Hello,

Our university flight laboratory tests flight models indoors, and we need an airship to do it with: a 5 m radio-controlled helium blimp. Other laboratories have asked for the same, so please plan on 30 a year. We want a middle-priced product, not a showpiece.

It must carry 0.8 kg of our instruments with a view ahead and down, and feed them 11.1 V at 1 A and one radio channel. Ready to fly, instruments included, it may weigh at most 8 kg. We fly for half an hour at a time, at up to 3 m/s in still air. It must also hover, climb, sink and brake, and turn half round on the spot within 15 s.

The halls are between 15 and 25 °C, and we don't want to vent or top up gas as the day warms. The filled ship goes through a door 2.3 m high and 2.2 m wide. Some tests run in near darkness, and we must still see the whole ship.

People stand close by and the floors are concrete. No hand, cord or skin may get into a propeller by accident, and a landing at 0.25 m/s must do no harm. If the radio signal is lost, all propellers must stop.

Our sponsors get a banner 1.1 m long on each side, of 100 g at most, which we change by hand. For transport, whatever hangs on the hull has to come off, and two people must be able to put it back.

We know that you weld gas bags and build light models. Your welding bench takes only flat work, and moulds won't pay back at this number, so please design with that in mind.

Kind regards,
Flight laboratory

## Design

**What the gas can carry**

The ship must weigh exactly what its gas lifts. A 5.0 m hull, 1.70 m across, holds 7.14 m³. Helium lifts about 1.045 kg/m³ at 18 °C, so the whole ship gets 7.46 kg, below the 8 kg limit. The instruments take 0.8 kg. The skin is about 21 m² at 125 g/m², or 2.6 kg. Some 4 kg remain for everything else, so every part is light and open. Shot bags at nose and tail, 213 and 112 g, take up the difference. Two 400 g bags on the tray replace absent instruments.

**A skin that follows the hall's temperature**

From 15 to 25 °C the gas swells by 10/288, or 3.5%. The usual answer is an air bag inside the hull with a fan. A 0.25 m³ bag alone adds about 1.9 m² of skin, or 240 g, before its fan and valve. I choose an elastic, gas-tight, weldable fabric, 0.25 mm thick, which needs to stretch only 1.2% each way.

The bench takes flat work, so the hull is six flat gores that the gas rounds. Each is up to 889 mm wide (π × 1,698 / 6). Four gores would be 1,334 mm wide and would have to stretch more to become round. The gores butt under 20 mm tapes, and a flat cap closes each end from inside. All patches are welded on while each gore still lies flat.

**Thrust in any direction**

Elevators do nothing in a hover. A separate lifting propeller would add a third main drive. Instead, two propellers sit on one crosswise tube that tilts 100° each way.

A crank and rod can't turn through 200°, and the servo can't sit on the tube's end, where the propellers are. So a standard servo drives the tube through two 40-tooth gears, 1:1. The thrust lines cross the tube's axis, so thrust itself doesn't load the servo. The guard rings' weight asks for 2 × 0.083 kg × 9.81 × 0.043 m = 0.07 N m, against 1 N m lasting. A stop plate meets the lowest spacer 3° past each end and protects the motor leads inside the tube.

**Five newtons from a small motor**

At 3 m/s, with a cautious drag coefficient of 0.3, drag is 0.5 × 1.2 × 9 × 2.26 × 0.3 = 3.7 N. A 229 mm propeller at 7,000 rpm gives about 0.11 × 1.2 × 117² × 0.229⁴ = 5 N, so two give 10 N.

Each needs 0.1 N m. A direct motor would have to give all of that. A 5:1 stage, with a 17-tooth brass pinion and an 85-tooth acetal wheel, cuts it to 0.02 N m, and an 82 g motor does the job. The shaft power is 0.1 × 733 = 73 W, against a 150 W rating. The controllers reverse, for braking.

**Turning on the spot**

Rudders need airspeed. Running the main propellers against each other gives at most 5 N × 0.594 m = 3.0 N m. A reversing 150 mm propeller in the bottom fin gives about 3 N, some 1.83 m behind the centre of lift, or 5.5 N m. It also leaves the main drives free, so I use it.

The four fins are 6 mm plywood lattices under thin PET film. Plywood gives hinges, servos and the motor's screws something firm to hold. Each fin has a flap with its own servo. At 3 m/s a flap sees about 5.4 Pa × 0.044 m² × 0.06 m = 0.014 N m, against 0.12 N m.

**Hanging weight on a soft hull**

A moulded gondola shell needs a mould. Two laser-cut aluminium sides, 3 mm thick, three spacers and a plywood tray need none, and most of the equipment stays in reach. Four printed feet hold to patches by hook-and-loop discs, backed by four cords. Each row has nine patches, 148 mm apart, so the gondola can move for trim. The fins stand on hook-and-loop pads too, with sixteen guy lines against side loads.

**Landing on the guards**

Each propeller turns inside an aluminium ring, 254 mm outside and 1.5 mm thick, with 11 mm from the ring to the blade tips and 7.5 mm at the three posts that hold it. With thrust level, the rings are the lowest parts of the ship, 125 mm below the bottom fin, and stay about 40 mm off the skin as they tilt.

I estimate that a touch-down at 0.3 m/s on one ring closes 7 of the 11 mm, at about 80 N. With thrust level, that bends the tube at its bearing by 80 N × 179 mm = 14.3 N m. A 10 mm tube with a 6.5 mm bore has a section modulus of 80.7 mm³, so it sees 177 MPa. In 7075-T6, which yields near 500 MPa, that leaves room for a harder knock and for the holes in the tube. The bore takes the 4 mm motor leads. The same knock turns the tube with 80 N × 43 mm = 3.4 N m, more than the tilt servo's 2.4 N m stall, so the tilt drive must get an overload clutch.

**Making thirty a year**

Nothing needs a mould. Fabric, covering film and the tail's plate are cut flat. Plywood and aluminium plates are laser-cut, so they are designed flat, and the gondola sides' bearing seats are reamed afterwards. The gondola's feet, the clips, the gear covers and the fin motor's mount are laser-sintered in PA12, which suits odd shapes. Shafts, collars and gears are turned, and the gears hobbed. The gear housings are milled, with both bearing seats reamed in one set-up. Motors, servos, bearings, packs, controllers and propellers are bought.

**Power, leads and light**

Each main motor has its own 2.2 Ah pack, 20 A fuse and controller. The fin motor has a 1.3 Ah pack at the tail, so no motor current runs from the gondola to the tail. A fourth pack feeds radio, servos, lamp and instruments, so a motor can't starve the receiver. All three controllers stop their motors on loss of signal.

Taped to the skin one by one, the tail's units would stay on the hull in transport. So pack, plug, fuse, controller and board sit on one plate of 0.5 mm PET, which bends to the hull and peels off a hook-and-loop pad. Together they weigh about 0.2 kg, or 2 N, on 167 cm² of tape. Plate and pad add 24 g, which the shot bags give up. The fin motor's leads part at the controller, by one bullet plug and one socket, so they can't be swapped.

The lamp stands inside the hull on a belly plug, to make the whole skin glow. Outside lamps would show only points.

**Rigging and service**

Weld the hull, bond on valve, port and eyes, screw in the lamp, and fill it. Press on the fins and tension their lines. Press on the tail's plate and plug in the fins' leads. Then press on the gondola, tie its cords and plug in the tail cable. A drive comes off the tube with its ring once its leads and their grommet are out of the tube and two screws, the housing's and the strut's, are undone. The main packs come out under a hatch with four screws.

**Check against the brief**

The model that follows still lacks the grilles, landing feet and overload clutch named here, and all hold up its release. Together they may weigh 125 g, the shot that two banners leave. Whether that is enough must still be worked out, and whether the ship then floats level: no shot is left to trim it, and the gondola already sits on its foremost patches.

- Length 5 m: met.
- Mass 8 kg with 0.8 kg of instruments: met, 7.46 kg afloat. The instruments hang on four M3 inserts in a 3 mm ABS hatch, which needs a pull test.
- View ahead and down: met; the instruments hang ahead of the tilt tube, and the rings block only part of the view to the sides. The thin handling line at the nose crosses the view ahead.
- Instrument supply and channel: met at the pack's nominal 11.1 V; the supply isn't regulated.
- Door: met, 2.07 m high with the rings tilted to their lowest, and 1.94 m wide.
- 3 m/s: to be tested; 10 N against about 3.7 N.
- Half an hour: to be tested. At half thrust a main motor draws about 3.2 A, which gives 41 minutes. At full thrust, 9 A, the pack lasts only 15 minutes. The fin motor's pack lasts 13 minutes at 6 A. Instruments and lamp take 1.5 A × 0.5 h = 0.75 Ah of the fourth pack's 1.3 Ah; what radio and servos draw must be measured.
- Hover, climb, sink and brake: provided for by tilt and reverse; to be tested.
- Half turn in 15 s: to be tested.
- 15 to 25 °C without venting: to be tested on a filled hull.
- Visible in the dark: to be tested. The lamp reaches fins and gondola only through the skin; if they stay dark, they need lights of their own.
- Landing at 0.25 m/s: to be tested. With thrust straight up, the motors' leads touch first, so the pilot must level it before landing. Each gear housing must get a springy foot that reaches as low as the rings do with thrust level, or a slightly raised nose sets the bottom fin down first; its stiffness for 0.25 m/s has to be worked out. Above about 2.7° nose-up (125 mm in 2.7 m) the fin touches first even so, and needs a foot too. A hard sideways knock can still push a ring onto the blades.
- Guarding: missed. The rings stop contact from the side, but they are open at front and back, and so is the fin's opening. A finger can get in, so people must keep clear while the motors are armed. Rings and fin opening must get grilles at front and back that keep fingers off the blades, and the rings' rear grilles must brace them against a hard knock. Grilles cost thrust and stiffen the rings, so speed, turning, flight time and landing must be tested with them on.
- Stop on loss of signal: met by the controllers' failsafe settings.
- Banners: met, if they keep clear of the two cord eyes that stand among the front strips on each side. The strips run 1.27 m, and 200 g for two banners comes out of the 325 g of trim shot.
- Taking apart: met; gondola, fins and the tail's plate come off, and the leads between them unplug.
- Rigging by two people: to be tested.
- Price: not costed; parts and work for 30 a year must be priced before release.

Two trade-offs remain. The thrust acts 965 mm below the hull's axis, so opening the throttle lifts the nose until the pilot corrects. Whether the elevators can hold the 3.7 N × 0.965 m = 3.6 N m at 3 m/s stays open and has to be calculated. And changing the main packs means handling the hatch with the instruments on it.

design.py (build123d, millimetres) builds the pieces and their assembly, and ends with product, the parts list, where each made piece names the folder of its shop programs. Its other words: bodies: what moves as one, the first standing still; joins: how the copies of a body hold; joints: a tree, each at 0 in the pose drawn; loops: pins that close a linkage; couples: gears, screws, belts and cables; cables: drawn only; order: each copy with the way it comes from, and how far; show: about six seconds of the product at work; yearly: how many are made in a year; spec: the ratings, loads, sizes and flows of such a product; drives: what moves each axis; tools: tool points with their payload; balances: it walks, flies, swims or balances. Part 1 of 3:

FILE: design.py
"""Indoor research blimp, 5 m: a helium envelope, a cross tail with flaps and a fin propeller, and an open gondola with two tilting geared propellers."""

import functools
import math

from build123d import *


# A station is a distance aft of the nose. "Around" is the angle about the hull's axis from the belly, positive to port.
# The nose points to +x, and port is +y.

# Gores and caps are cut flat, and are drawn as the gas rounds them.
NOSE_X = 2000
HULL_ARCS = [(310, 32), (820, 55), (2100, 72), (3300, 83), (4500, 90), (7500, 99), (7600, 108), (2100, 120), (840, 142)]  # radius, and how far the skin has turned at its end
SKIN = 0.25
GORES = 6
GORE_ANGLE = 360 / GORES
GORE_FROM, GORE_TO = 18, 4990
TAPE_W = 20  # the gores butt, and a tape is welded over each seam from end to end; it is cut to a flat gore's edge, which is longer than the hull's line
NOSE_CAP_TO, TAIL_CAP_FROM = 26, 4980  # each cap laps 22 under the ends of the gores and their tapes
PATCH_T = 0.5
ROW_Y, ROW_FROM, ROW_PITCH, ROW_COUNT = 117, 1410, 148, 9  # the gondola is moved along these two rows for trim
BELLY_PATCH_D, BELLY_HOOP = 80, 850
KEEL_PATCHES = [(ROW_FROM + 7 * ROW_PITCH, 0), (3920, 7)]
GUY_PATCH_D, GUY_LOBES, GUY_HOOP, GUY_STATIONS, GUY_AROUND = 96, 50, 650, (3790, 4295), 45
BANNER_L, BANNER_W, BANNER_FROM, BANNER_PITCH, BANNER_COUNT, BANNER_AROUND = 240, 85, 1482, 258, 5, 37.5
CORD_PATCH_D, CORD_AROUND, CORD_OFF, NOTCH_GAP = 100, 35.5, 30, 2  # the first two banner tapes are notched round these patches
CORD_STATIONS = (BANNER_FROM - CORD_OFF, BANNER_FROM + BANNER_PITCH + CORD_OFF)
CROWN_STATION = 2020  # a patch and eye on top, to hang the ship by
NOSE_PATCH_D, NOSE_PATCH_STATION, NOSE_HOOP = 120, 86, 365
NOSE_BAG_D, NOSE_BAG_T, TAIL_BAG_D, TAIL_BAG_T = 96, 8, 70, 10
EYE_D, EYE_T, EYE_HOLE, EYE_BAR, CLIP_MOUTH = 28, 1.5, 10, 2.5, 3
EYE_TOP = EYE_T + 1 + EYE_HOLE / 2 + EYE_BAR
VALVE_STATION, VALVE_PATCH_D, VALVE_HOOP = 4620, 100, 390
VALVE_BORE, VALVE_PITCH, VALVE_H, VALVE_THREAD = 22, 2, 12, 8
PORT_STATION, PORT_PATCH_D, PORT_HOOP = 1260, 140, 805
SKIN_HOLE = 25

# ---- Lamp inside the envelope, on a plug in the belly port
PORT_FLANGE_D, PORT_FLANGE_T, PORT_D, PORT_H = 56, 2, 32, 14
PORT_THREAD, PORT_PITCH, PORT_SEAL_D, PORT_SEAL_L = 24, 1.5, 24.7, 4
PLUG_HEAD_D, PLUG_HEAD_T, PLUG_L, PLUG_GROOVE_D, PLUG_GROOVE_W, PLUG_HOLE = 36, 7, 12, 21.5, 3, 6
STEM_D, STEM_WALL, STEM_L, STEM_SEAT, STEM_PLAY = 8, 1, 200, 12, 0.1
LAMP_D, LAMP_L, LAMP_LEAD_D, BUSH_D = 20, 100, 4, 6.4

# ---- Fins. In a fin's own frame x runs aft along the root, y out to the tip, z through its thickness.
FIN_STATION = 4105  # the middle of the root
FIN_CHORD, FIN_SPAN, FIN_SWEEP, FIN_T = 325, 428, 145, 6
FIN_RIM, FIN_RIB, FIN_ROWS, FIN_COLUMNS = 9, 4, 6, 4
COVER_T = 0.05
SERVO_PAD_Y, SERVO_PAD_W, HINGE_PAD, HORN_PAD, GUY_PAD_R = 136, 54, (34, 14), (30, 16), 8  # solid wood in the lattice
TAB_L, TAB_XS = 40, (60, 265)
FIN_FOOT_W, FIN_FOOT_T, FIN_PAD_T, SLOT_PLAY = 56, 3, 2.5, 0.2
GUY_Y, GUY_HOLE = 350, 3
GUY_XS = (FIN_SWEEP * GUY_Y / FIN_SPAN + FIN_RIM, FIN_CHORD - GUY_PAD_R)
HINGE_GAP, HINGE_PIN_D, HINGE_PIN_L, HINGE_YS = 6, 3, 12, (85, 393)
HINGE_HOLE_D, HINGE_HOLE_L = HINGE_PIN_D + 0.1, HINGE_PIN_L + 1
HINGE_X = FIN_CHORD + HINGE_GAP / 2
FLAP_CHORD, FLAP_ROOT, FLAP_RIM, FLAP_ROWS, FLAP_THROW = 120, 50, 7, 6, 30
MICRO_L, MICRO_W, MICRO_H, MICRO_LUGS, MICRO_LUG_Y, MICRO_LUG_T, MICRO_TOWER = 23, 12, 24, 32, 17, 2.5, 4  # micro servo, 23 x 12
MICRO_X, MICRO_Y = 283, 118  # its shaft and its bottom
MICRO_MID = MICRO_X - (MICRO_L - MICRO_W) / 2
ARM_L, ARM_T, ARM_Y, ARM_HOLE = 15, 2, 150, 1.75
HORN_TAB_X, HORN_TAB_L = HINGE_GAP / 2, 16
ROD_D, ROD_BEND, ROD_OVER, ROD_LEG, KEEPER_T = 1.5, 2.5, 2.5, 9, 2
ROD_L = HINGE_X - MICRO_X
OPENING_AT, OPENING_D, FIN_PROP_D = (165, 135), 160, 150
SPIDER_R, SPIDER_FOOT, SPIDER_UNDER, SPIDER_PLATE = 89, 4.5, 16.5, 2.5
ADAPTER_D, ADAPTER_L, ADAPTER_STUD = 10, 10, 14.5  # collet adapter with an M4 stud
CAN_D, CAN_L, CAN_CORE, CAN_BOSS, CAN_SHAFT, CAN_HOLES = 27.7, 38, 17, 10, 2.3, 17  # 380 motor: M2.5 holes 17 apart
CAN_Z = SPIDER_UNDER + SPIDER_PLATE

# ---- Gondola. Its own frame has its origin in the middle of the tilt tube.
TILT_STATION, TILT_DROP, TILT_RANGE = ROW_FROM + ROW_PITCH, 965, 100
FOOT_STATIONS = (ROW_FROM, ROW_FROM + 2 * ROW_PITCH)
FOOT_D, FOOT_T, FOOT_PAD_T, FOOT_LEAN, FOOT_DROP, FOOT_LUG_T, FOOT_LUG_R = 44, 2.5, 3, 8.1, 22, 4, 7
FOOT_CORD_AT, CORD_D, CORD_HOLE = (14, -9), 1.5, 3.4
SIDE_Y, SIDE_T, SIDE_APEX_R, SIDE_CORNER_R, SIDE_BAR = ROW_Y, 3, 16, 8, 7
BEAM_W, STRUT_W, TRUSS_XS, WINDOW_R = 11, 5, (-98, -62, -30, 0, 30, 62, 80), 2  # the lattice of a side frame
SPACER_D, SPIGOT_D, SPIGOT_L, SPIGOT_PLAY, SPACER_THREAD = 8, 5, 2.5, 0.04, 10
POST_R, POST_ANGLE = 28, 43  # the lowest spacer is also the tilt's stop
TRAY_Z, TRAY_T, TRAY_FROM, TRAY_TO, TRAY_W, TRAY_TABS, TRAY_TAB_L, TRAY_ARM_W = 77, 3, -158, 120, 164, (-63, 52), 24, 34
TRAY_WINDOW_X, TRAY_WINDOW, TRAY_VENT, TRAY_R, TAB_LEAD_IN = 3, (30, 84), (80, 16), 8, 1
BOX_X, BOX_L, BOX_W, BOX_H, BOX_WALL, BOX_EAR_D, BOX_EAR_Y, LID_T, FOAM_T = 70, 75, 142, 26, 2, 9, 40, 3, 3
BOX_EARS = [(a * (BOX_L + BOX_EAR_D) / 2, b * BOX_EAR_Y) for a in (1, -1) for b in (1, -1)]
PACK, PACK_PITCH = (34, 105, 24), 36.5  # 3S 2200 mAh
RADIO_PACK, RADIO_PACK_AT, STRAP_W, STRAP_T = (72, 35, 24), (-64, 30), 12, 1.2  # 3S 1300 mAh
PAYLOAD_HOLES = [(a * 42, b * 20) for a in (1, -1) for b in (1, -1)]  # M3 at 84 x 40 under the hatch, outside the box, where no screw can reach a pack
INSERT_D, INSERT_L = 4, 5  # heat-set, M3
TRAY_BAG, TRAY_BAG_Y = (96, 36, 25), 64  # without a payload two bags fly straight above its place, so that the trim stays
POWER_Y = 65  # plug, fuse and controller of each main drive lie in a line
MAIN_PLUG, MAIN_PLUG_X = (30, 16, 9), -1
MAIN_FUSE, MAIN_FUSE_X = (20, 12, 14), -38
CONTROLLER, CONTROLLER_X = (45, 24, 9), -82
RECEIVER, RECEIVER_AT = (26, 47, 15), (-142, 54)
BOARD, BOARD_AT, BOARD_T, BOARD_LIFT, BOARD_HOLE = (96, 56), (-74, -23), 1.6, 5, 3.2
BOARD_HOLES = [(a * 44, b * 24) for a in (1, -1) for b in (1, -1)]
XH_PITCH, XH_H, XT30_H = 2.5, 10, 20  # JST XH and XT30, mated
BOARD_PLUGS = {"pack": (37, -16.5), "payload": (-33, -19.5), "tail": (-33, -1), "receiver": (-42, 2.75),
               "tilt": (-22, 6.5), "port drive": (-13, 9), "starboard drive": (-4, 11.5), "lamp": (36, 12)}
PILOT_AT = (9, 21)

# ---- Tilt drive
TUBE_D, TUBE_GROUND, TUBE_BORE, TUBE_HALF = 10, 9.99, 6.5, 244  # 10 g6, in holes of 10 H7
TUBE_SLOT_W, TUBE_SLOT_L, TUBE_SLOT_YS, GROMMET_TIGHT = 5.5, 16, (45, 200), 0.1
TILT_BEARING = (10, 15, 4, 16.5, 0.8)  # F6700: bore, outside, width, flange, flange's thickness
SLIP, PRESS = 0.04, 0.01  # a hub over its shaft; a bearing in its seat (N7)
LEAD_IN, EDGE = 0.3, 0.4  # chamfers of bores and of outside edges
TUBE_CHAMFER, KEY_L, DOG_D, DOG_L, DOG_HOLE = 0.5, 8, 2, 1.5, 2.05  # ISO 4028 M3: the dog enters the tube's wall, and leaves the bore to the wires
COLLAR_D, COLLAR_L, COLLAR_NOSE_D, COLLAR_NOSE_L = 20, 8, 11.6, 1
TILT_MODULE, TILT_TEETH, TILT_FACE, TILT_HUB_D, TILT_HUB_L, TILT_BACKLASH = 1, 40, 8, 30, 11, 0.2
HUB_SLIT_W, HUB_SCREW_X, HUB_SCREW_SEAT, HUB_SCREW_ROOM, HUB_SCREW_Z = 1, 10, 4.5, 8, TILT_FACE + TILT_HUB_L / 2
STOP_R, STOP_T, STOP_GAP, STOP_SPARE, STOP_HOLE = 29, 3, 1, 3, 10.4  # the stop plate meets the post 3 degrees past each end of the range
STOP_SCREW_R, STOP_SCREW_ANGLES, STOP_THREAD = 11, (-35, -95), 6.5
SERVO_Z = TILT_MODULE * TILT_TEETH
SERVO_L, SERVO_W, SERVO_UNDER, SERVO_LUG_T, SERVO_OVER, SERVO_OFF = 40, 20, 28, 2.5, 7.5, 10  # standard servo, 40 x 20
SERVO_HOLES = [(-SERVO_OFF + a * 24, b * 5) for a in (1, -1) for b in (1, -1)]  # 48 x 10
DISC_D, DISC_GAP, DISC_T, DISC_PCD, DISC_PILOT_D, DISC_PILOT_L = 20, 2.5, 4, 14, 8, 1.5  # 25-spline disc horn
GEAR_Y = SIDE_Y - SERVO_LUG_T - SERVO_OVER - DISC_GAP - DISC_T  # the outer face of the servo's gear

# ---- Main drives. In a drive's own frame z is the thrust, and x points outboard along the tube.
PROP_Y, PROP_D, PROP_PITCH, PROP_HUB = 297, 229, 152, 8
MODULE, PINION_TEETH, WHEEL_TEETH, BACKLASH = 0.6, 17, 85, 0.12  # 5:1
CENTRES = MODULE * (PINION_TEETH + WHEEL_TEETH) / 2
HOUSING_BACK, HOUSING_FRONT, HOUSING_PLATE, BARREL_R, MOTOR_PAD_R = -8, 16, 3.5, 14, 15
SOCKET_FROM, SOCKET_TO, SOCKET_W, SLIT_W, SLIT_L, PINCH_X = -76, -49, 16, 1, 19, -65
MOTOR_D, MOTOR_L, MOTOR_CORE, MOTOR_SHAFT, MOTOR_BOSS, MOTOR_HOLES = 28, 35, 12, 3.175, 8, 19  # 28 mm motor: M3 holes 19 apart
MOTOR_Z = HOUSING_FRONT - HOUSING_PLATE
PROP_BEARING = (4, 8, 3, 9.2, 0.6)  # MF84
PINION_Z, PINION_HUB_D, PINION_HUB_L, PINION_L, PINION_BORE, MOTOR_FLAT = 16.5, 8.5, 5, 11, 3.2, 0.3
WHEEL_Z, WHEEL_FACE, WHEEL_HUB_D, WHEEL_L, WHEEL_BORE, PIN_D, PIN_Z = 22, 5, 14, 12, 6, 2, 30.5
SHAFT_BACK, SHAFT_D, SHAFT_STEP_D, SHAFT_FLANGE_D, SHAFT_FLANGE_T, SHAFT_NOSE, SHAFT_THREAD = -16, 3.99, 5, 12, 3, 16, 9
PROP_Z = WHEEL_Z + WHEEL_L + SHAFT_FLANGE_T
LOCK_BORE, LOCK_D, LOCK_L, LOCK_NOSE_D, LOCK_NOSE_L = 4.02, 10, 6, 5.5, 0.6
CASE_R, CASE_T, CASE_H, CASE_WALL, CASE_BOSS_R, CASE_SCREW_AT = 29, 1, 12.7, 1.2, 4.5, (-24, 21)  # the gears' guard
CASE_BEARING_HOLE, CASE_PINION_HOLE, CASE_HUB_HOLE = 12, 10, 16
RING_R, RING_T, RING_W, RING_Z = 127, 1.5, 26, 30  # the rings take the touch-down: 0.3 m/s on one of them closes 7 of the 11 to the blades
SPOKE_D, SPOKE_ANGLE, SPOKE_Z, SPOKE_FROM, CLIP_GRIP, CLIP_LIP, CLIP_ANGLE = 5, 60, 10, 6.5, 12, 3.5, 5
STRUT_L, STRUT_EARS, STRUT_SLIT, STRUT_SCREW_Z = 12, 7.5, 1.5, -11
AXIS_Z = TILT_DROP + RING_R

# ---- Units on the belly, ahead of the bottom fin. They stand on a thin plate, which peels off the hull with them.
TAIL_PAD_T, TAIL_PLATE_T = 2.5, 0.5
TAIL_LIFT = TAIL_PAD_T + TAIL_PLATE_T
TAIL_STRIPS = [(3504, 3766, -16, 16), (3624, 3697, 0, 124)]  # from and to station, and from and to starboard: along the keel, and under the board
FIN_PACK, FIN_PACK_STATION = (100, 25, 22), 3560  # 3S 1300 mAh, for the fin motor alone
CRADLE_FLOOR, CRADLE_H, CRADLE_WALL, CRADLE_PLAY, CRADLE_WAIST, CRADLE_TUNNEL = 3, 9, 1.5, 0.3, 70, 1.6
TAIL_PLUG, TAIL_PLUG_STATION = (30, 16, 9), 3650
FOAM_TAPE = (34, 24, 1)
TAIL_FUSE_STATION = 3685
TAIL_CONTROLLER, TAIL_CONTROLLER_STATION = (56, 24, 9), 3732
JUNCTION, JUNCTION_AT, CARRIER_T, CARRIER_H = (68, 58), (3660, -8), 1.5, 9
JUNCTION_HOLES = [(a * 30, b * 25) for a in (1, -1) for b in (1, -1)]
JUNCTION_IN, JUNCTION_OUTS = (22, 15), [(12 - 8 * k, 10) for k in range(5)]
BELLY_RUN = [(1885, 0), (2030, 1), (2235, -0.5), KEEL_PATCHES[0], (2635, 0), (2890, -1.5), (3090, 0.5), (3210, -1.5), (3350, -1.5)]
BELLY_GUIDES = BELLY_RUN[:1] + BELLY_RUN[3:8:2]
HOOP_RUN = [(4195, 17), (4190, 29), (4205, 46), (4235, 58), (4230, 73)]
HOOP_GUIDES = HOOP_RUN[::2]

M3_CLEAR, M4_CLEAR = 3.4, 4.5  # ISO 273, medium
TAPPING_PILOT = 2.3  # for screws of 2.9 in PA12

LOW, HIGH = (Align.CENTER, Align.CENTER, Align.MIN), (Align.CENTER, Align.CENTER, Align.MAX)
CUT = Mode.SUBTRACT


def sin(angle):
    return math.sin(math.radians(angle))


def cos(angle):
    return math.cos(math.radians(angle))


# ======================================================================== the hull's shape

@functools.cache
def meridian():
    """The tangent arcs from nose to tail: centre x, centre z, radius, and the angle of the normal at both ends."""
    x, r, start, arcs = NOSE_X, 0, 0, []
    for radius, end in [*HULL_ARCS, (None, 180)]:
        radius = radius or r / sin(start)
        cx, cz = x - radius * cos(start), r - radius * sin(start)
        arcs.append((cx, cz, radius, start, end))
        x, r, start = cx + radius * cos(end), cz + radius * sin(end), end
    return arcs


HULL_L = NOSE_X - meridian()[-1][0] + meridian()[-1][2]


def hull_at(station):
    """The hull's radius there, and the angle of its normal from the nose."""
    x = NOSE_X - station
    cx, cz, radius, _, _ = next(a for a in meridian() if x >= a[0] + a[2] * cos(a[4]) - 1e-9)
    angle = math.degrees(math.acos(max(-1, min(1, (x - cx) / radius))))
    return cz + radius * sin(angle), angle


def on_top(station, lift=0):
    """A frame on the hull's top line: z is the normal, x points forward."""
    r, angle = hull_at(station)
    return Pos(NOSE_X - station, 0, r) * Rot(0, 90 - angle, 0) * Pos(0, 0, lift)


def rolled(around):
    return Pos(0, 0, AXIS_Z) * Rot(180 + around, 0, 0)


def skin(station, around, lift=0):
    return rolled(around) * on_top(station, lift)


def row_around(station):
    return math.degrees(math.asin(ROW_Y / hull_at(station)[0]))


def hull_line(first, last, lift):
    """The top line between two stations, lifted along its normal."""
    low, high = hull_at(first)[1], hull_at(last)[1]
    spans = [(cx, cz, radius + lift, max(a, low), min(b, high)) for cx, cz, radius, a, b in meridian() if min(b, high) > max(a, low)]
    return [Edge.make_three_point_arc(*((cx + radius * cos(t), 0, cz + radius * sin(t)) for t in (a, (a + b) / 2, b))) for cx, cz, radius, a, b in spans]


def hull_band(first, last, inner, outer, turn=0):
    """The section of a layer of the skin, turned about the axis."""
    a, b = hull_line(first, last, inner), hull_line(first, last, outer)
    return Face(Wire([*a, Edge.make_line(a[-1] @ 1, b[-1] @ 1), *b, Edge.make_line(b[0] @ 0, a[0] @ 0)])).rotate(Axis.X, turn)


def hoop(radius, lift=0, wall=None):
    """The hull's cross curve under a small piece that lies at the origin: a disc, or a ring of that wall."""
    with BuildSketch(Plane.YZ) as section:
        with Locations((0, -radius)):
            Circle(radius + lift + (wall or 0))
            if wall:
                Circle(radius + lift, mode=CUT)
    return section.sketch


def half_section(*points):
    """The half section of a round piece about z, from its corners (radius, z)."""
    with BuildSketch(Plane.XZ) as section:
        with BuildLine():
            Polyline(*points, close=True)
        make_face()
    return section.sketch


def bored(radius, z0, z1, lead_in=LEAD_IN):
    """The corners of a through bore with a lead-in at both ends, from z1 down to z0."""
    return [(radius + lead_in, z1), (radius, z1 - lead_in), (radius, z0 + lead_in), (radius + lead_in, z0)]


def spur(module, teeth, backlash):
    """A 20 degree involute gear with a tooth on +x."""
    pitch = module * teeth / 2
    base, root, tip = pitch * cos(20), pitch - 1.25 * module, pitch + module
    involute = lambda r: math.degrees(math.tan(math.acos(min(base / r, 1))) - math.acos(min(base / r, 1)))
    half = lambda r: 90 / teeth - math.degrees(backlash / 4 / pitch) + involute(pitch) - involute(r)
    at = lambda r, angle: (r * cos(angle), r * sin(angle))
    tooth = [Edge.make_three_point_arc(*(at(r, side * half(r)) for r in (max(base, root), pitch, tip))) for side in (-1, 1)]
    tooth += [Edge.make_line(at(root, side * half(root)), at(base, side * half(base))) for side in (-1, 1) if base > root]
    tooth.append(Edge.make_three_point_arc(at(tip, -half(tip)), at(tip, 0), at(tip, half(tip))))
    tooth.append(Edge.make_three_point_arc(at(root, half(root)), at(root, 180 / teeth), at(root, 360 / teeth - half(root))))
    outline = Face(Wire([edge.rotate(Axis.Z, k * 360 / teeth) for k in range(teeth) for edge in tooth]))
    return outline if outline.normal_at().Z > 0 else -outline


def bar(a, b, width):
    """A strip of a lattice from a to b."""
    a, b = Vector(*a), Vector(*b)
    side = Vector(a.Y - b.Y, b.X - a.X).normalized() * width / 2
    return Face(Wire.make_polygon([a - side, b - side, b + side, a + side]))


def round_outline(*circles):
    """The outline round circles (x, y, radius) that are listed anticlockwise."""
    tangents = []
    for (x0, y0, r0), (x1, y1, r1) in zip(circles, circles[1:] + circles[:1]):
        normal = math.degrees(math.atan2(y1 - y0, x1 - x0) - math.acos((r0 - r1) / math.hypot(x1 - x0, y1 - y0)))
        tangents.append(((x0 + r0 * cos(normal), y0 + r0 * sin(normal)), (x1 + r1 * cos(normal), y1 + r1 * sin(normal))))
    with BuildSketch() as outline:
        with BuildLine():
            for (a, b), (c, _) in zip(tangents, tangents[1:] + tangents[:1]):
                line = Line(a, b)
                TangentArc(b, c, tangent=line % 1)
        make_face()
    return outline.sketch


def openings(cells, smallest):
    """The cells of a lattice that are worth cutting out."""
    return [cell for cell in cells.faces() if cell.area > smallest]


# ======================================================================== envelope

@functools.cache
def make_gore():
    with BuildPart() as gore:
        revolve(hull_band(GORE_FROM - 5, GORE_TO + 5, -SKIN, 0, -GORE_ANGLE / 2), Axis.X, GORE_ANGLE)
        with Locations((NOSE_X - (GORE_FROM + GORE_TO) / 2, 0, 0)):
            Box(GORE_TO - GORE_FROM, AXIS_Z, AXIS_Z, align=LOW, mode=Mode.INTERSECT)
    return gore.part


HOLE_STATIONS = (PORT_STATION, VALVE_STATION)


def skin_holes():
    """The holes of lamp port and fill valve, seen from above the gore."""
    with BuildSketch() as holes:
        with Locations(*((NOSE_X - station, 0) for station in HOLE_STATIONS)):
            Circle(SKIN_HOLE / 2)
    return holes.sketch


def make_belly_gore():
    with BuildPart() as gore:
        add(make_gore())
        extrude(skin_holes(), AXIS_Z, mode=CUT)
    return gore.part


def make_nose_cap():
    with BuildPart() as cap:
        revolve(hull_band(0, NOSE_CAP_TO + 1, -2 * SKIN, -SKIN), Axis.X)
        split(bisect_by=Plane.YZ.offset(NOSE_X - NOSE_CAP_TO))
    return cap.part


def make_tail_cap():
    with BuildPart() as cap:
        revolve(hull_band(TAIL_CAP_FROM - 1, HULL_L, -2 * SKIN, -SKIN), Axis.X)
        split(bisect_by=Plane.YZ.offset(NOSE_X - TAIL_CAP_FROM), keep=Keep.BOTTOM)
    return cap.part


def make_seam_tape():
    with BuildPart() as tape:
        extrude(hull_band(GORE_FROM, GORE_TO, 0, SKIN), TAPE_W / 2, both=True)
    return tape.part


def patch(diameter, radius, hole=0):
    """A disc of doubled film, as it lies on the hull."""
    with BuildPart() as disc:
        extrude(hoop(radius, wall=PATCH_T), diameter, both=True)
        Cylinder(diameter / 2, diameter, mode=Mode.INTERSECT)
        if hole:
            Cylinder(hole / 2, diameter, mode=CUT)
    return disc.part


def laid_on(outline, radius):
    """A flat outline, as it lies on the hull."""
    reach = outline.bounding_box().diagonal
    with BuildPart() as piece:
        extrude(hoop(radius, wall=PATCH_T), reach, both=True)
        extrude(outline, reach, both=True, mode=Mode.INTERSECT)
    return piece.part


def make_belly_patch():
    return patch(BELLY_PATCH_D, BELLY_HOOP)


def guy_outline():
    with BuildSketch() as lobes:
        with GridLocations(GUY_LOBES, 0, 2, 1):
            Circle(GUY_PATCH_D / 2)
    return lobes.sketch


def make_guy_patch():
    return laid_on(guy_outline(), GUY_HOOP)


def make_cord_patch():
    return patch(CORD_PATCH_D, BELLY_HOOP)


def make_nose_patch():
    return patch(NOSE_PATCH_D, NOSE_HOOP)


def make_valve_patch():
    return patch(VALVE_PATCH_D, VALVE_HOOP, SKIN_HOLE)


def make_port_patch():
    return patch(PORT_PATCH_D, PORT_HOOP, SKIN_HOLE)


def banner_outline(notch=0):
    """With a notch for a cord patch toward +y (1) or -y (-1)."""
    with BuildSketch() as outline:
        Rectangle(BANNER_L, BANNER_W)
        if notch:
            with Locations((CORD_OFF, notch * BELLY_HOOP * sin(BANNER_AROUND - CORD_AROUND))):
                Circle(CORD_PATCH_D / 2 + NOTCH_GAP, mode=CUT)
    return outline.sketch


def make_banner_tape():
    return laid_on(banner_outline(), BELLY_HOOP)


def make_left_banner_tape():
    return laid_on(banner_outline(1), BELLY_HOOP)


def make_right_banner_tape():
    with BuildPart() as tape:
        add(mirror(make_left_banner_tape(), Plane.XZ, mode=Mode.PRIVATE))
    return tape.part


def make_line_eye():
    with BuildPart() as eye:
        Cylinder(EYE_D / 2, EYE_T, align=LOW)
        with BuildSketch(Plane.YZ):
            with Locations((0, EYE_T + 1)):
                Circle(EYE_HOLE / 2 + EYE_BAR)
                Circle(EYE_HOLE / 2, mode=CUT)
            with Locations((0, EYE_T)):
                Rectangle(EYE_D, EYE_D, align=(Align.CENTER, Align.MIN), mode=Mode.INTERSECT)
        extrude(amount=2, both=True)
    return eye.part


def make_cable_clip():
    """An eye with one leg cut short: it springs open, and a cable goes in or out with its plug on."""
    with BuildPart() as clip:
        add(make_line_eye())
        with Locations((0, 0, EYE_T)):
            Box(EYE_D, EYE_D, CLIP_MOUTH, align=(Align.CENTER, Align.MIN, Align.MIN), mode=CUT)
    return clip.part


def pillow(diameter, thickness):
    with BuildSketch(Plane.XZ) as section:
        with BuildLine():
            Polyline((0, thickness), (0, -thickness), (diameter / 2, -thickness), (diameter / 2, 0))
            EllipticalCenterArc((0, 0), diameter / 2, thickness, start_angle=0, arc_size=90)
        make_face()
    return section.sketch


def make_nose_ballast():
    with BuildPart() as bag:
        revolve(pillow(NOSE_BAG_D, NOSE_BAG_T), Axis.Z)
        extrude(hoop(NOSE_HOOP, PATCH_T), NOSE_BAG_D, both=True, mode=CUT)
    return bag.part


def make_tail_ballast():
    radius = meridian()[-1][2]
    with BuildPart() as bag:
        revolve(pillow(TAIL_BAG_D, TAIL_BAG_T), Axis.Z)
        with Locations((0, 0, -radius)):
            Sphere(radius - SKIN, mode=CUT)
    return bag.part


def make_fill_valve():
    with BuildPart() as valve:
        revolve(half_section((VALVE_BORE / 2, -2), (28, -2), (28, 1), (15, 2.5), (15, VALVE_H), (VALVE_BORE / 2, VALVE_H)), Axis.Z)
        extrude(hoop(VALVE_HOOP, PATCH_T), VALVE_PATCH_D, both=True, mode=CUT)
    return valve.part


def make_valve_cap():
    with BuildPart() as cap:
        revolve(half_section((0, -VALVE_THREAD), (VALVE_BORE / 2, -VALVE_THREAD), (VALVE_BORE / 2, 0), (16, 0), (16, 3), (0, 3)), Axis.Z)
        with Locations((0, 0, 3)):
            Box(26, 4, 6, align=LOW)
    return cap.part


def make_lamp_port():
    seal = PORT_H - PORT_SEAL_L
    with BuildPart() as port:  # M24 x 1.5
        revolve(half_section((PORT_THREAD / 2, 0), (PORT_FLANGE_D / 2, 0), (PORT_FLANGE_D / 2, PORT_FLANGE_T), (PORT_D / 2, PORT_FLANGE_T),
                             (PORT_D / 2, PORT_H - 0.5), (PORT_D / 2 - 0.5, PORT_H), (PORT_SEAL_D / 2 + 0.4, PORT_H), (PORT_SEAL_D / 2, PORT_H - 0.7),
                             (PORT_SEAL_D / 2, seal), (PORT_THREAD / 2, seal)), Axis.Z)
    return port.part


def make_lamp_plug():
    head, seat = PLUG_HEAD_D / 2, (STEM_D + STEM_PLAY) / 2
    with BuildPart() as plug:  # M24 x 1.5; the groove is the thread's relief and the O-ring's seat
        revolve(half_section((PLUG_HOLE / 2, PLUG_HEAD_T), (head - 1, PLUG_HEAD_T), (head, PLUG_HEAD_T - 1), (head, 0), (PLUG_GROOVE_D / 2, 0),
                             (PLUG_GROOVE_D / 2, -PLUG_GROOVE_W), (PORT_THREAD / 2, -PLUG_GROOVE_W), (PORT_THREAD / 2, 1 - PLUG_L), (PORT_THREAD / 2 - 1, -PLUG_L),
                             (seat, -PLUG_L), (seat, STEM_SEAT - PLUG_L), (PLUG_HOLE / 2, STEM_SEAT - PLUG_L)), Axis.Z)
    return plug.part


def make_port_seal():
    with BuildPart() as seal:
        Torus(11.5, 1)
    return seal.part


def make_lead_bush():
    """It is squeezed between the plug and the lamp's lead, which it grips."""
    with BuildPart() as bush:
        revolve(half_section((LAMP_LEAD_D / 2, 0), (BUSH_D / 2, 0), (BUSH_D / 2, PLUG_HEAD_T), (5, PLUG_HEAD_T), (5, PLUG_HEAD_T + 1.5), (LAMP_LEAD_D / 2, PLUG_HEAD_T + 1.5)), Axis.Z)
    return bush.part


def make_lamp_stem():
    with BuildPart() as stem:
        with BuildSketch():
            Circle(STEM_D / 2)
            Circle(STEM_D / 2 - STEM_WALL, mode=CUT)
        extrude(amount=STEM_L)
    return stem.part


def make_lamp():
    with BuildPart() as lamp:
        with Locations((0, 0, -STEM_SEAT)):
            Cylinder(LAMP_D / 2, LAMP_L, align=LOW)
        fillet(lamp.edges().sort_by(Axis.Z)[-1], 8)
        Cylinder((STEM_D + STEM_PLAY) / 2, STEM_SEAT, align=HIGH, mode=CUT)
    return lamp.part


# ======================================================================== fins

def fin_outline():
    with BuildSketch() as outline:
        Polygon((0, 0), (FIN_CHORD, 0), (FIN_CHORD, FIN_SPAN), (FIN_SWEEP, FIN_SPAN), align=None)
        fillet(outline.vertices().group_by(Axis.Y)[-1].sort_by(Axis.X)[0], 8)
    return outline.sketch


SPIDER_HOLES = [(SPIDER_R * cos(a), SPIDER_R * sin(a)) for a in (-90, 30, 150)]


def fin_holes(driven):
    """What goes through frame and covering: the servo's pocket, the holes for the guy lines, and the propeller's opening."""
    with BuildSketch() as holes:
        with Locations((MICRO_MID, MICRO_Y + MICRO_H / 2)):
            Rectangle(MICRO_L + SLOT_PLAY, MICRO_H + SLOT_PLAY)
        with Locations((MICRO_MID, MICRO_Y + MICRO_LUG_Y + MICRO_LUG_T / 2)):
            Rectangle(MICRO_LUGS + SLOT_PLAY, MICRO_LUG_T + SLOT_PLAY)
        with Locations((MICRO_X, MICRO_Y + MICRO_H)):
            Rectangle(18, 13, align=(Align.CENTER, Align.MIN))
        with Locations(*((x, GUY_Y) for x in GUY_XS)):
            Circle(GUY_HOLE / 2)
        if driven:
            with Locations(OPENING_AT):
                Circle(OPENING_D / 2)
                with Locations(*SPIDER_HOLES):
                    Circle(M3_CLEAR / 2)
    return holes.sketch


def fin_frame(driven):
    with BuildSketch() as cells:
        add(fin_outline())
        offset(amount=-FIN_RIM, kind=Kind.INTERSECTION)
        for y in (FIN_SPAN * k / FIN_ROWS for k in range(1, FIN_ROWS)):
            add(bar((0, y), (FIN_CHORD, y), FIN_RIB), mode=CUT)
        for share in (k / FIN_COLUMNS for k in range(1, FIN_COLUMNS)):
            add(bar((FIN_CHORD * share, 0), (FIN_SWEEP + (FIN_CHORD - FIN_SWEEP) * share, FIN_SPAN), FIN_RIB), mode=CUT)
        with Locations((MICRO_X, SERVO_PAD_Y)):
            Rectangle(2 * (FIN_CHORD - MICRO_X), SERVO_PAD_W, mode=CUT)
        with Locations(*((FIN_CHORD, y) for y in HINGE_YS)):
            Rectangle(*HINGE_PAD, mode=CUT)
        with Locations(*((x, GUY_Y) for x in GUY_XS)):
            Circle(GUY_PAD_R, mode=CUT)
        if driven:
            with Locations(OPENING_AT):
                Circle(OPENING_D / 2 + FIN_RIM, mode=CUT)
                with Locations(*SPIDER_HOLES):
                    Circle(FIN_RIM, mode=CUT)
    with BuildPart() as frame:
        with BuildSketch():
            add(fin_outline())
            with Locations(*((x, 0) for x in TAB_XS)):
                Rectangle(TAB_L, 2 * FIN_FOOT_T)
            add(openings(cells, 300), mode=CUT)
            add(fin_holes(driven), mode=CUT)
        extrude(amount=FIN_T / 2, both=True)
        with BuildSketch(Plane.YZ.offset(FIN_CHORD)):
            with Locations(*((y, 0) for y in HINGE_YS)):
                Circle(HINGE_HOLE_D / 2)
        extrude(amount=-HINGE_HOLE_L, mode=CUT)
    return frame.part


def make_fin_frame():
    return fin_frame(False)


def make_bottom_fin_frame():
    return fin_frame(True)


def fin_cover(driven):
    with BuildPart() as cover:
        with BuildSketch():
            add(fin_outline())
            add(fin_holes(driven), mode=CUT)
        extrude(amount=COVER_T)
    return cover.part


def make_fin_cover():
    return fin_cover(False)


def make_bottom_fin_cover():
    return fin_cover(True)


def flap_outline():
    """The flap's x is measured from its hinge line."""
    with BuildSketch() as outline:
        with Locations((HINGE_GAP / 2, FLAP_ROOT)):
            Rectangle(FLAP_CHORD - HINGE_GAP / 2, FIN_SPAN - FLAP_ROOT, align=Align.MIN)
        fillet(outline.vertices().group_by(Axis.X)[-1], 5)
    return outline.sketch


def horn_slot():
    with BuildSketch() as slot:
        with Locations((HORN_TAB_X + HORN_TAB_L / 2, ARM_Y + ARM_T / 2)):
            Rectangle(HORN_TAB_L + SLOT_PLAY, ARM_T + SLOT_PLAY)
    return slot.sketch


def make_flap_frame():
    with BuildSketch() as cells:
        with Locations((HINGE_GAP / 2 + FLAP_RIM, FLAP_ROOT + FLAP_RIM)):
            Rectangle(FLAP_CHORD - HINGE_GAP / 2 - 2 * FLAP_RIM, FIN_SPAN - FLAP_ROOT - 2 * FLAP_RIM, align=Align.MIN)
        for y in (FLAP_ROOT + (FIN_SPAN - FLAP_ROOT) * k / FLAP_ROWS for k in range(1, FLAP_ROWS)):
            add(bar((0, y), (FLAP_CHORD, y), FIN_RIB), mode=CUT)
        with Locations(*((HINGE_GAP / 2, y) for y in HINGE_YS)):
            Rectangle(*HINGE_PAD, mode=CUT)
        with Locations((HORN_TAB_X + HORN_TAB_L / 2, ARM_Y + ARM_T / 2)):
            Rectangle(*HORN_PAD, mode=CUT)
    with BuildPart() as frame:
        with BuildSketch():
            add(flap_outline())
            add(cells.sketch, mode=CUT)
            add(horn_slot(), mode=CUT)
        extrude(amount=FIN_T / 2, both=True)
        with BuildSketch(Plane.YZ.offset(HINGE_GAP / 2)):
            with Locations(*((y, 0) for y in HINGE_YS)):
                Circle(HINGE_HOLE_D / 2)
        extrude(amount=HINGE_HOLE_L, mode=CUT)
    return frame.part


def make_flap_cover():
    with BuildPart() as cover:
        with BuildSketch():
            add(flap_outline())
            add(horn_slot(), mode=CUT)
        extrude(amount=COVER_T)
    return cover.part


def make_flap_horn():
    face, tab_end = FIN_T / 2 + COVER_T, HORN_TAB_X + HORN_TAB_L
    with BuildPart() as horn:
        with BuildSketch():
            Polygon((HORN_TAB_X, -FIN_T / 2), (tab_end, -FIN_T / 2), (tab_end, face), (tab_end + 4, face), (tab_end + 4, face + 2),
                    (0, ARM_L + 3.5), (-2, ARM_L - 2), (HORN_TAB_X, face), align=None)
            with Locations((0, ARM_L)):
                Circle(4)
                Circle(ARM_HOLE / 2, mode=CUT)
        extrude(amount=ARM_T / 2, both=True)
    return horn.part


def make_pushrod():
    with BuildPart() as rod:
        with BuildLine():
            FilletPolyline((0, -ROD_LEG), (0, 0), (ROD_L, 0), (ROD_L, -ROD_LEG), radius=ROD_BEND)
        with BuildSketch(Plane.XZ.offset(ROD_LEG)):
            Circle(ROD_D / 2)
        sweep()
    return rod.part


def make_rod_keeper():
    with BuildPart() as keeper:
        revolve(half_section((ROD_D / 2 - 0.04, 0), (2.25, 0), (2.25, KEEPER_T), (ROD_D / 2 - 0.04, KEEPER_T)), Axis.Z)
    return keeper.part


def make_hinge_fork():
    """The hinge's axis is z."""
    with BuildPart() as fork:
        with BuildSketch():
            Circle(2)
            Rectangle(HINGE_GAP / 2, HINGE_PIN_D, align=(Align.MAX, Align.CENTER))
        extrude(amount=2.5, both=True)
        Box(4.4, 5, 2, mode=CUT)
        Cylinder(0.5, 5)
        with BuildSketch(Plane.YZ.offset(-HINGE_GAP / 2)):
            Circle(HINGE_PIN_D / 2)
        extrude(amount=-HINGE_PIN_L)
    return fork.part


def make_hinge_tongue():
    with BuildPart() as tongue:
        with BuildSketch():
            Circle(2)
            Rectangle(HINGE_GAP / 2, HINGE_PIN_D, align=(Align.MIN, Align.CENTER))
            Circle(0.53, mode=CUT)
        extrude(amount=0.9, both=True)
        with BuildSketch(Plane.YZ.offset(HINGE_GAP / 2)):
            Circle(HINGE_PIN_D / 2)
        extrude(amount=HINGE_PIN_L)
    return tongue.part


def make_flap_servo():
    """The shaft is z, and the case stands on z = 0."""
    with BuildPart() as case:
        with Locations((MICRO_MID - MICRO_X, 0, 0)):
            Box(MICRO_L, MICRO_W, MICRO_H, align=LOW)
            with Locations((0, 0, MICRO_LUG_Y)):
                Box(MICRO_LUGS, MICRO_W, MICRO_LUG_T, align=LOW)
        Cylinder(MICRO_W / 2 - 0.2, MICRO_H + MICRO_TOWER, align=LOW)
        with Locations((0, 0, MICRO_H + MICRO_TOWER)):
            Hole(2.45, 8)
    return case.part


def make_flap_servo_arm():
    with BuildPart() as arm:
        with BuildSketch(Plane.XY.offset(ARM_Y - MICRO_Y)):
            add(round_outline((0, 0, 3.5), (0, ARM_L, 2.2)))
            with Locations((0, ARM_L)):
                Circle(ARM_HOLE / 2, mode=CUT)
        extrude(amount=ARM_T)
        top = MICRO_H + MICRO_TOWER + 0.1
        revolve(half_section((0, top - 8), (2.4, top - 8), (2.4, top), (3.4, top), (3.4, ARM_Y - MICRO_Y), (0, ARM_Y - MICRO_Y)), Axis.Z)
    return arm.part


def make_fin_foot():
    with BuildPart() as foot:
        with BuildSketch():
            RectangleRounded(FIN_CHORD, FIN_FOOT_W, 20)
            with Locations(*((FIN_CHORD / 2 - x, 0) for x in TAB_XS)):
                Rectangle(TAB_L + SLOT_PLAY, FIN_T + SLOT_PLAY, mode=CUT)
        extrude(amount=FIN_FOOT_T)
    return foot.part


def make_fin_pad():
    """Hook-and-loop tape, pressed between the hull and the foot; it bridges a seam tape."""
    here, reach = on_top(FIN_STATION).inverse(), FIN_CHORD / 2 + 10
    with BuildPart() as pad:
        with BuildSketch(Plane.XY.offset(FIN_PAD_T)):
            RectangleRounded(FIN_CHORD, FIN_FOOT_W, 20)
        extrude(amount=-8)
        revolve(here * hull_band(FIN_STATION - reach, FIN_STATION + reach, -20, 0, -6), Axis.X.located(here), 12, mode=CUT)
        extrude(here * hull_band(FIN_STATION - reach, FIN_STATION + reach, -5, SKIN), TAPE_W / 2 + 0.5, both=True, mode=CUT)
    return pad.part


def make_fin_motor_mount():
    face = FIN_T / 2 + COVER_T
    with BuildPart() as mount:
        with Locations((0, 0, SPIDER_UNDER)):
            Cylinder(CAN_D / 2 + 2.2, SPIDER_PLATE + 6, align=LOW)
        for x, y in SPIDER_HOLES:
            along = Plane((0, 0, 0), x_dir=(x, y, 0), z_dir=(y, -x, 0))
            with BuildSketch(along):
                Polygon((CAN_D / 2, SPIDER_UNDER), (SPIDER_R - 13, SPIDER_UNDER), (SPIDER_R - 8, face), (SPIDER_R - 2, face), (SPIDER_R - 2, face + SPIDER_FOOT),
                        (SPIDER_R - 5, face + SPIDER_FOOT), (SPIDER_R - 10, SPIDER_UNDER + 5), (CAN_D / 2, CAN_Z + 6), align=None)
            extrude(amount=2, both=True)
        with BuildSketch(Plane.XY.offset(face)):
            with Locations(*SPIDER_HOLES):
                Circle(5)
                Circle(M3_CLEAR / 2, mode=CUT)
        extrude(amount=SPIDER_FOOT)
        with Locations((0, 0, CAN_Z)):
            Cylinder(CAN_D / 2 + 0.3, 10, align=LOW, mode=CUT)
        with BuildSketch():
            Circle(CAN_BOSS / 2 + 0.15)
            with GridLocations(CAN_HOLES, 0, 2, 1):
                Circle(1.45)
        extrude(amount=CAN_Z, mode=CUT)
    return mount.part


def motor_can(diameter, length, core, boss, shaft, holes, thread):
    """A motor's fixed part, behind its mounting face at z = 0; its shaft points to +z."""
    with BuildPart() as can:
        Cylinder(diameter / 2, length, align=HIGH)
        chamfer(can.edges().sort_by(Axis.Z)[0], 1.5)
        Cylinder(boss / 2, 2, align=LOW)
        with Locations((0, 0, 2)):
            Hole(shaft / 2 + 0.02, length)
        with Locations((0, 0, -7)):
            Cylinder(core / 2 + 0.4, length - 12, align=HIGH, mode=CUT)
        with Locations(*holes):
            Cylinder(thread / 2, 5, align=HIGH, mode=CUT)
    return can.part


def motor_rotor(length, core, shaft, out):
    with BuildPart() as rotor:
        revolve(half_section((0, 2.05 - length), (shaft / 2, 2.05 - length), (shaft / 2, out - 0.3), (shaft / 2 - 0.3, out), (0, out)), Axis.Z)
        with Locations((0, 0, -7.1)):
            Cylinder(core / 2, length - 12.2, align=HIGH)
    return rotor.part


CAN_SCREWS = [(a * CAN_HOLES / 2, 0) for a in (1, -1)]
MOTOR_SCREWS = [(0, a * MOTOR_HOLES / 2) for a in (1, -1)]


def make_fin_motor():
    return motor_can(CAN_D, CAN_L, CAN_CORE, CAN_BOSS, CAN_SHAFT, CAN_SCREWS, 2.5)


def make_fin_motor_rotor():
    return motor_rotor(CAN_L, CAN_CORE, CAN_SHAFT, 14)


def propeller(diameter, pitch, hand, hub_d, hub_l, bore):
    """Two twisted blades on a hub about z = 0. Hand 1 pulls toward +z when it turns right-handed about z."""
    rows = [(0.045, 0.06, 0.5), (0.16, 0.11, 0.25), (0.35, 0.2, 0.11), (0.55, 0.21, 0.08), (0.78, 0.16, 0.07), (0.93, 0.1, 0.08), (1, 0.035, 0.16)]  # radius, chord, thickness
    radius = diameter / 2
    with BuildPart() as blade:
        for share, chord, thick in rows:
            twist = min(math.degrees(math.atan(pitch / (2 * math.pi * share * radius))), 42)
            with BuildSketch(Plane((share * radius, 0, 0), x_dir=(0, cos(twist), hand * sin(twist)), z_dir=(1, 0, 0))):
                Ellipse(chord * radius / 2, chord * radius * thick / 2)
        loft()
    with BuildPart() as prop:
        Cylinder(hub_d / 2, hub_l)
        with PolarLocations(0, 2):
            add(blade.part)
        Hole(bore / 2)
    return prop.part


def make_fin_propeller():
    return propeller(FIN_PROP_D, 75, 1, 12, PROP_HUB, 4.1)


def make_propeller_adapter():
    """The propeller lies on z = 0; its nut draws the collet shut on the motor's shaft."""
    with BuildPart() as adapter:
        revolve(half_section((0, -ADAPTER_STUD), (1.5, -ADAPTER_STUD), (2, 0.5 - ADAPTER_STUD), (2, 0), (ADAPTER_D / 2, 0), (ADAPTER_D / 2, ADAPTER_L / 2), (3.5, ADAPTER_L),
                             (CAN_SHAFT / 2, ADAPTER_L), (CAN_SHAFT / 2, 0.5), (0, 0.5)), Axis.Z)
    return adapter.part


# ======================================================================== gondola

GONDOLA = Pos(NOSE_X - TILT_STATION, 0, AXIS_Z - TILT_DROP)


def foot_place(station):
    """A foot's frame in the gondola: on the skin over the inner faces of the side frames, pitched with the hull."""
    place = GONDOLA.inverse() * skin(station, row_around(station))
    normal = place.z_axis.direction
    return Pos(place.position.X, 0, place.position.Z) * Rot(0, -math.degrees(math.atan2(normal.X, -normal.Z)), 0)


CORNERS = [(p.X, p.Z) for p in ((foot_place(station) * Pos(0, 0, -FOOT_DROP)).position for station in FOOT_STATIONS)]
SPACERS = [*CORNERS, (POST_R * cos(POST_ANGLE), POST_R * sin(POST_ANGLE))]
SIDE_BORES = [(0, 0, TILT_BEARING[1] - PRESS), *((x, z, SPIGOT_D) for x, z in SPACERS)]


def make_gondola_foot():
    """For the port side; its origin lies on the skin, in the plane of the side frame's inner face."""
    sole = Plane.XY.rotated((FOOT_LEAN, 0, 0)).offset(-PATCH_T - FOOT_PAD_T)
    with BuildPart() as foot:
        with BuildSketch(Plane.XZ.offset(-SIDE_T)):
            Polygon((-16, 0), (-FOOT_LUG_R, -FOOT_DROP), (FOOT_LUG_R, -FOOT_DROP), (16, 0), align=None)
            with Locations((0, -FOOT_DROP)):
                Circle(FOOT_LUG_R)
                Circle(M3_CLEAR / 2, mode=CUT)
        extrude(amount=-FOOT_LUG_T)
        with BuildSketch(Plane.YZ):  # web with the cord's hole
            Polygon((SIDE_T + 1, 0), (SIDE_T + 1, -16), (16, -14), (20, -10), (20, 0), align=None)
            with Locations(FOOT_CORD_AT):
                Circle(CORD_HOLE / 2, mode=CUT)
        extrude(amount=1.5, both=True)
        split(bisect_by=sole, keep=Keep.BOTTOM)
        with BuildSketch(sole):
            Circle(FOOT_D / 2)
        extrude(amount=-FOOT_T)
    return foot.part


def make_foot_pad():
    with BuildPart() as pad:
        with BuildSketch(Plane.XY.offset(PATCH_T + FOOT_PAD_T)):
            Circle(FOOT_D / 2)
        extrude(amount=-5)
        extrude(hoop(BELLY_HOOP, PATCH_T), FOOT_D, both=True, mode=CUT)
    return pad.part


def make_side_frame():
    """Drawn flat: its y is the gondola's z."""
    (front_x, front_z), (rear_x, rear_z) = CORNERS
    outline = lambda less: round_outline((0, 0, SIDE_APEX_R - less), *((x, z, SIDE_CORNER_R - less) for x, z in CORNERS))
    beam_z, top_z = TRAY_Z + TRAY_T / 2, lambda x: rear_z + (front_z - rear_z) * (x - rear_x) / (front_x - rear_x) + SIDE_BAR / 2
    with BuildSketch() as cells:
        add(outline(SIDE_BAR))
        add(bar((rear_x, beam_z), (front_x, beam_z), BEAM_W), mode=CUT)
        zigzag = [(x, top_z(x) if k % 2 else beam_z) for k, x in enumerate(TRUSS_XS)]
        for a, b in zip(zigzag, zigzag[1:]):
            add(bar(a, b, STRUT_W), mode=CUT)
        for node in (zigzag[2], zigzag[4]):
            add(bar(node, (0, SERVO_Z), STRUT_W), mode=CUT)
        with Locations((0, SERVO_Z + SERVO_W / 2 + STRUT_W)):
            Rectangle(front_x * 2, 2 * SERVO_Z, align=(Align.CENTER, Align.MAX), mode=CUT)
        with Locations(*CORNERS):
            Circle(2 * SIDE_CORNER_R, mode=CUT)
    with BuildPart() as frame:
        with BuildSketch():
            add(outline(0))
            for cell in openings(cells, 150):
                add(Face(cell.outer_wire().offset_2d(-WINDOW_R).offset_2d(WINDOW_R)), mode=CUT)
            with Locations(*((x, beam_z) for x in TRAY_TABS)):
                Rectangle(TRAY_TAB_L + 2 * SLOT_PLAY, TRAY_T + 2 * SLOT_PLAY, mode=CUT)
            with Locations((-SERVO_OFF, SERVO_Z)):
                Rectangle(SERVO_L + 0.6, SERVO_W + 0.6, mode=CUT)
            with Locations(*((x, SERVO_Z + z) for x, z in SERVO_HOLES)):
                Circle(1.5, mode=CUT)  # M3
        extrude(amount=SIDE_T)
        for x, y, d in SIDE_BORES:  # led in from both faces, so that one piece serves both sides
            revolve(Pos(x, y) * half_section((0, 0), (0, SIDE_T), *bored(d / 2, 0, SIDE_T)), Axis((x, y, 0), (0, 0, 1)), mode=CUT)
    return frame.part


def make_spacer():
    end, spigot = SIDE_Y + SPIGOT_L, (SPIGOT_D - SPIGOT_PLAY) / 2
    half = [(SPACER_D / 2, SIDE_Y), (spigot, SIDE_Y), (spigot, end - LEAD_IN), (spigot - LEAD_IN, end), (1.5, end), (1.5, end - SPACER_THREAD), (1.25, end - SPACER_THREAD),
            (1.25, end - SPACER_THREAD - 3), (0, end - SPACER_THREAD - 3.75)]
    with BuildPart() as spacer:  # M3 in both ends
        revolve(half_section(*half, *((r, -z) for r, z in reversed(half))), Axis.Z)
    return spacer.part

def make_tray():
    with BuildPart() as tray:
        with BuildSketch() as plan:
            with Locations(((TRAY_FROM + TRAY_TO) / 2, 0)):
                RectangleRounded(TRAY_TO - TRAY_FROM, TRAY_W, 10)
            with Locations(*((x, 0) for x in TRAY_TABS)):
                Rectangle(TRAY_ARM_W, 2 * (SIDE_Y - SLOT_PLAY))
                Rectangle(TRAY_TAB_L, 2 * (SIDE_Y + SIDE_T))
            fillet([v for v in plan.vertices() if abs(abs(v.Y) - TRAY_W / 2) < 0.01 and TRAY_FROM + 11 < v.X < TRAY_TO - 11], TRAY_R)
            chamfer([v for v in plan.vertices() if abs(v.Y) > SIDE_Y], TAB_LEAD_IN)
            with Locations(BOARD_AT):
                RectangleRounded(BOARD[0] - 22, BOARD[1] - 14, TRAY_R, mode=CUT)
                with Locations(*BOARD_HOLES):
                    Circle(M3_CLEAR / 2, mode=CUT)
            with Locations((TRAY_WINDOW_X, 0)):
                RectangleRounded(*TRAY_WINDOW, TRAY_R, mode=CUT)
            with Locations((BOX_X, 0)):
                with GridLocations(PACK_PITCH, 0, 2, 1):
                    SlotOverall(*TRAY_VENT, rotation=90, mode=CUT)  # air for the packs
                with Locations(*BOX_EARS):
                    Circle(1.6, mode=CUT)
            with Locations(RADIO_PACK_AT):
                with GridLocations(0, RADIO_PACK[1] + 3, 1, 2):
                    Rectangle(STRAP_W + 2, 3, mode=CUT)
        extrude(amount=TRAY_T)
    return tray.part


LEAD_Z = BOX_H - PACK[2] / 2


def make_battery_box():
    with BuildPart() as box:
        with BuildSketch():
            RectangleRounded(BOX_L, BOX_W, 3)
            for x, y in BOX_EARS:
                with Locations((x, y)):
                    Circle(BOX_EAR_D / 2)
                add(bar((x, y), (0, y), BOX_EAR_D))
            Rectangle(BOX_L - 2 * BOX_WALL, BOX_W - 2 * BOX_WALL, mode=CUT)
            with GridLocations(BOX_L - 2 * BOX_WALL, PACK[1] + 1 + BOX_WALL, 2, 2):  # ribs that hold the packs endwise
                Rectangle(2 * BOX_WALL, BOX_WALL)
            Rectangle(BOX_WALL, PACK[1] + 1 + 2 * BOX_WALL)  # divider
            with Locations(*BOX_EARS):
                Circle(TAPPING_PILOT / 2, mode=CUT)
        extrude(amount=BOX_H)
        with BuildSketch(Plane.XY.offset(BOX_H)):
            with GridLocations(0, PACK[1] + 1 + BOX_WALL, 1, 2):
                Rectangle(BOX_L - BOX_WALL, BOX_WALL)
        extrude(amount=-7)
        with Locations(*BOX_EARS):
            Cylinder(INSERT_D / 2, INSERT_L + 3, align=LOW, mode=CUT)
        with BuildSketch(Plane.YZ.offset(-BOX_L / 2)):  # notches for the packs' leads
            with GridLocations(2 * POWER_Y, 0, 2, 1):
                SlotCenterToCenter(2 * LEAD_Z + 2, 6, rotation=90)
        extrude(amount=BOX_WALL, mode=CUT)
    return box.part


def make_battery_hatch():
    with BuildPart() as hatch:
        with BuildSketch():
            RectangleRounded(BOX_L + 2 * BOX_EAR_D + 2, BOX_W, 10)
            with Locations(*BOX_EARS):
                Circle(M3_CLEAR / 2, mode=CUT)
            with Locations(*PAYLOAD_HOLES):
                Circle(INSERT_D / 2, mode=CUT)
        extrude(amount=LID_T)
    return hatch.part


def make_hatch_foam():
    with BuildPart() as foam:
        with BuildSketch():
            RectangleRounded(PACK[0] - 6, 60, 5)
        extrude(amount=FOAM_T)
    return foam.part


def unit(size, edge=1.5):
    """A bought unit in a plain case or sleeve, standing on z = 0."""
    with BuildPart() as case:
        Box(*size, align=LOW)
        fillet(case.edges().filter_by(Axis.X if size[0] > size[1] else Axis.Y), edge)
    return case.part


def make_main_pack():
    return unit(PACK, 3)


def make_radio_pack():
    return unit(RADIO_PACK, 3)


def make_fin_pack():
    return unit(FIN_PACK, 3)


def make_tray_ballast():
    return unit(TRAY_BAG, 6)


def make_main_plug():
    return unit(MAIN_PLUG)


def make_main_fuse():
    return unit(MAIN_FUSE)


def make_main_controller():
    return unit(CONTROLLER, 2.5)


def make_receiver():
    return unit(RECEIVER)


def make_tail_plug():
    with BuildPart() as plug:
        add(unit(TAIL_PLUG))
        Box(*FOAM_TAPE, align=LOW)
    return plug.part


def make_tail_fuse():
    with BuildPart() as fuse:
        add(unit(MAIN_FUSE))
        Box(MAIN_FUSE[0], *FOAM_TAPE[1:], align=LOW)
    return fuse.part


def make_tail_controller():
    return unit(TAIL_CONTROLLER, 2.5)


def strap_round(pack, floor):
    """A strap round a pack on z = 0 and the floor under it."""
    with BuildPart() as strap:
        with BuildSketch(Plane.YZ):
            with Locations((0, (pack[2] - floor) / 2)):
                RectangleRounded(pack[1] + 2 * STRAP_T, pack[2] + floor + 2 * STRAP_T, STRAP_T + 0.5)
                Rectangle(pack[1], pack[2] + floor, mode=CUT)
        extrude(amount=STRAP_W / 2, both=True)
    return strap.part


def make_pack_strap():
    return strap_round(RADIO_PACK, TRAY_T)


def make_fin_pack_strap():
    return strap_round(FIN_PACK, CRADLE_FLOOR - CRADLE_TUNNEL)


def make_fin_pack_cradle():
    """It keeps the pack off the skin and holds it at both ends; the strap passes through a tunnel under its floor."""
    length, width = (size + 2 * CRADLE_PLAY for size in FIN_PACK[:2])
    with BuildPart() as cradle:
        with BuildSketch():
            RectangleRounded(length + 2 * CRADLE_WALL, width + 2 * CRADLE_WALL, CRADLE_WALL)
            Rectangle(CRADLE_WAIST, 2 * width, mode=CUT)
            Rectangle(CRADLE_WAIST, FIN_PACK[1])
        extrude(amount=CRADLE_H)
        with Locations((0, 0, CRADLE_FLOOR)):
            Box(length, width, CRADLE_H, align=LOW, mode=CUT)
        Box(STRAP_W + 2, width, CRADLE_TUNNEL, align=LOW, mode=CUT)
    return cradle.part


def bare_board(size, holes):
    with BuildPart() as board:
        with BuildSketch():
            RectangleRounded(*size, 3)
            with Locations(*holes):
                Circle(BOARD_HOLE / 2, mode=CUT)
        extrude(amount=BOARD_T)
    return board.part


def make_power_board():
    with BuildPart() as board:
        add(bare_board(BOARD, BOARD_HOLES))
        with Locations(BOARD_PLUGS["pack"]):
            with GridLocations(0, 5, 1, 2):  # XT30 pins
                Hole(1.35)
    return board.part


def make_tail_board():
    return bare_board(JUNCTION, JUNCTION_HOLES)


def make_board_spacer():
    with BuildPart() as spacer:
        revolve(half_section((1.6, 0), (3, 0), (3, BOARD_LIFT), (1.6, BOARD_LIFT)), Axis.Z)
    return spacer.part


def make_tail_board_carrier():
    with BuildPart() as carrier:
        with BuildSketch():
            RectangleRounded(*JUNCTION, 3)
        extrude(amount=CARRIER_T)
        with Locations(*JUNCTION_HOLES):
            Cylinder(3.2, CARRIER_H, align=LOW)
            Cylinder(TAPPING_PILOT / 2, CARRIER_H, align=LOW, mode=CUT)
    return carrier.part


def tail_layer(inner, outer):
    """A layer under the tail's units, drawn in the hull's frame as it bends to the skin."""
    first, last = TAIL_STRIPS[0][:2]
    with BuildSketch() as outline:
        for start, end, low, high in TAIL_STRIPS:
            with Locations((NOSE_X - end, low)):
                Rectangle(end - start, high - low, align=Align.MIN)
        fillet(outline.vertices(), 8)
    with BuildPart() as layer:
        revolve(hull_band(first - 5, last + 5, inner, outer, -15), Axis.X, 30)
        extrude(outline.sketch, AXIS_Z, both=True, mode=Mode.INTERSECT)
    return layer.part


def make_tail_pad():
    return tail_layer(0, TAIL_PAD_T)


def make_tail_plate():
    return tail_layer(TAIL_PAD_T, TAIL_LIFT)
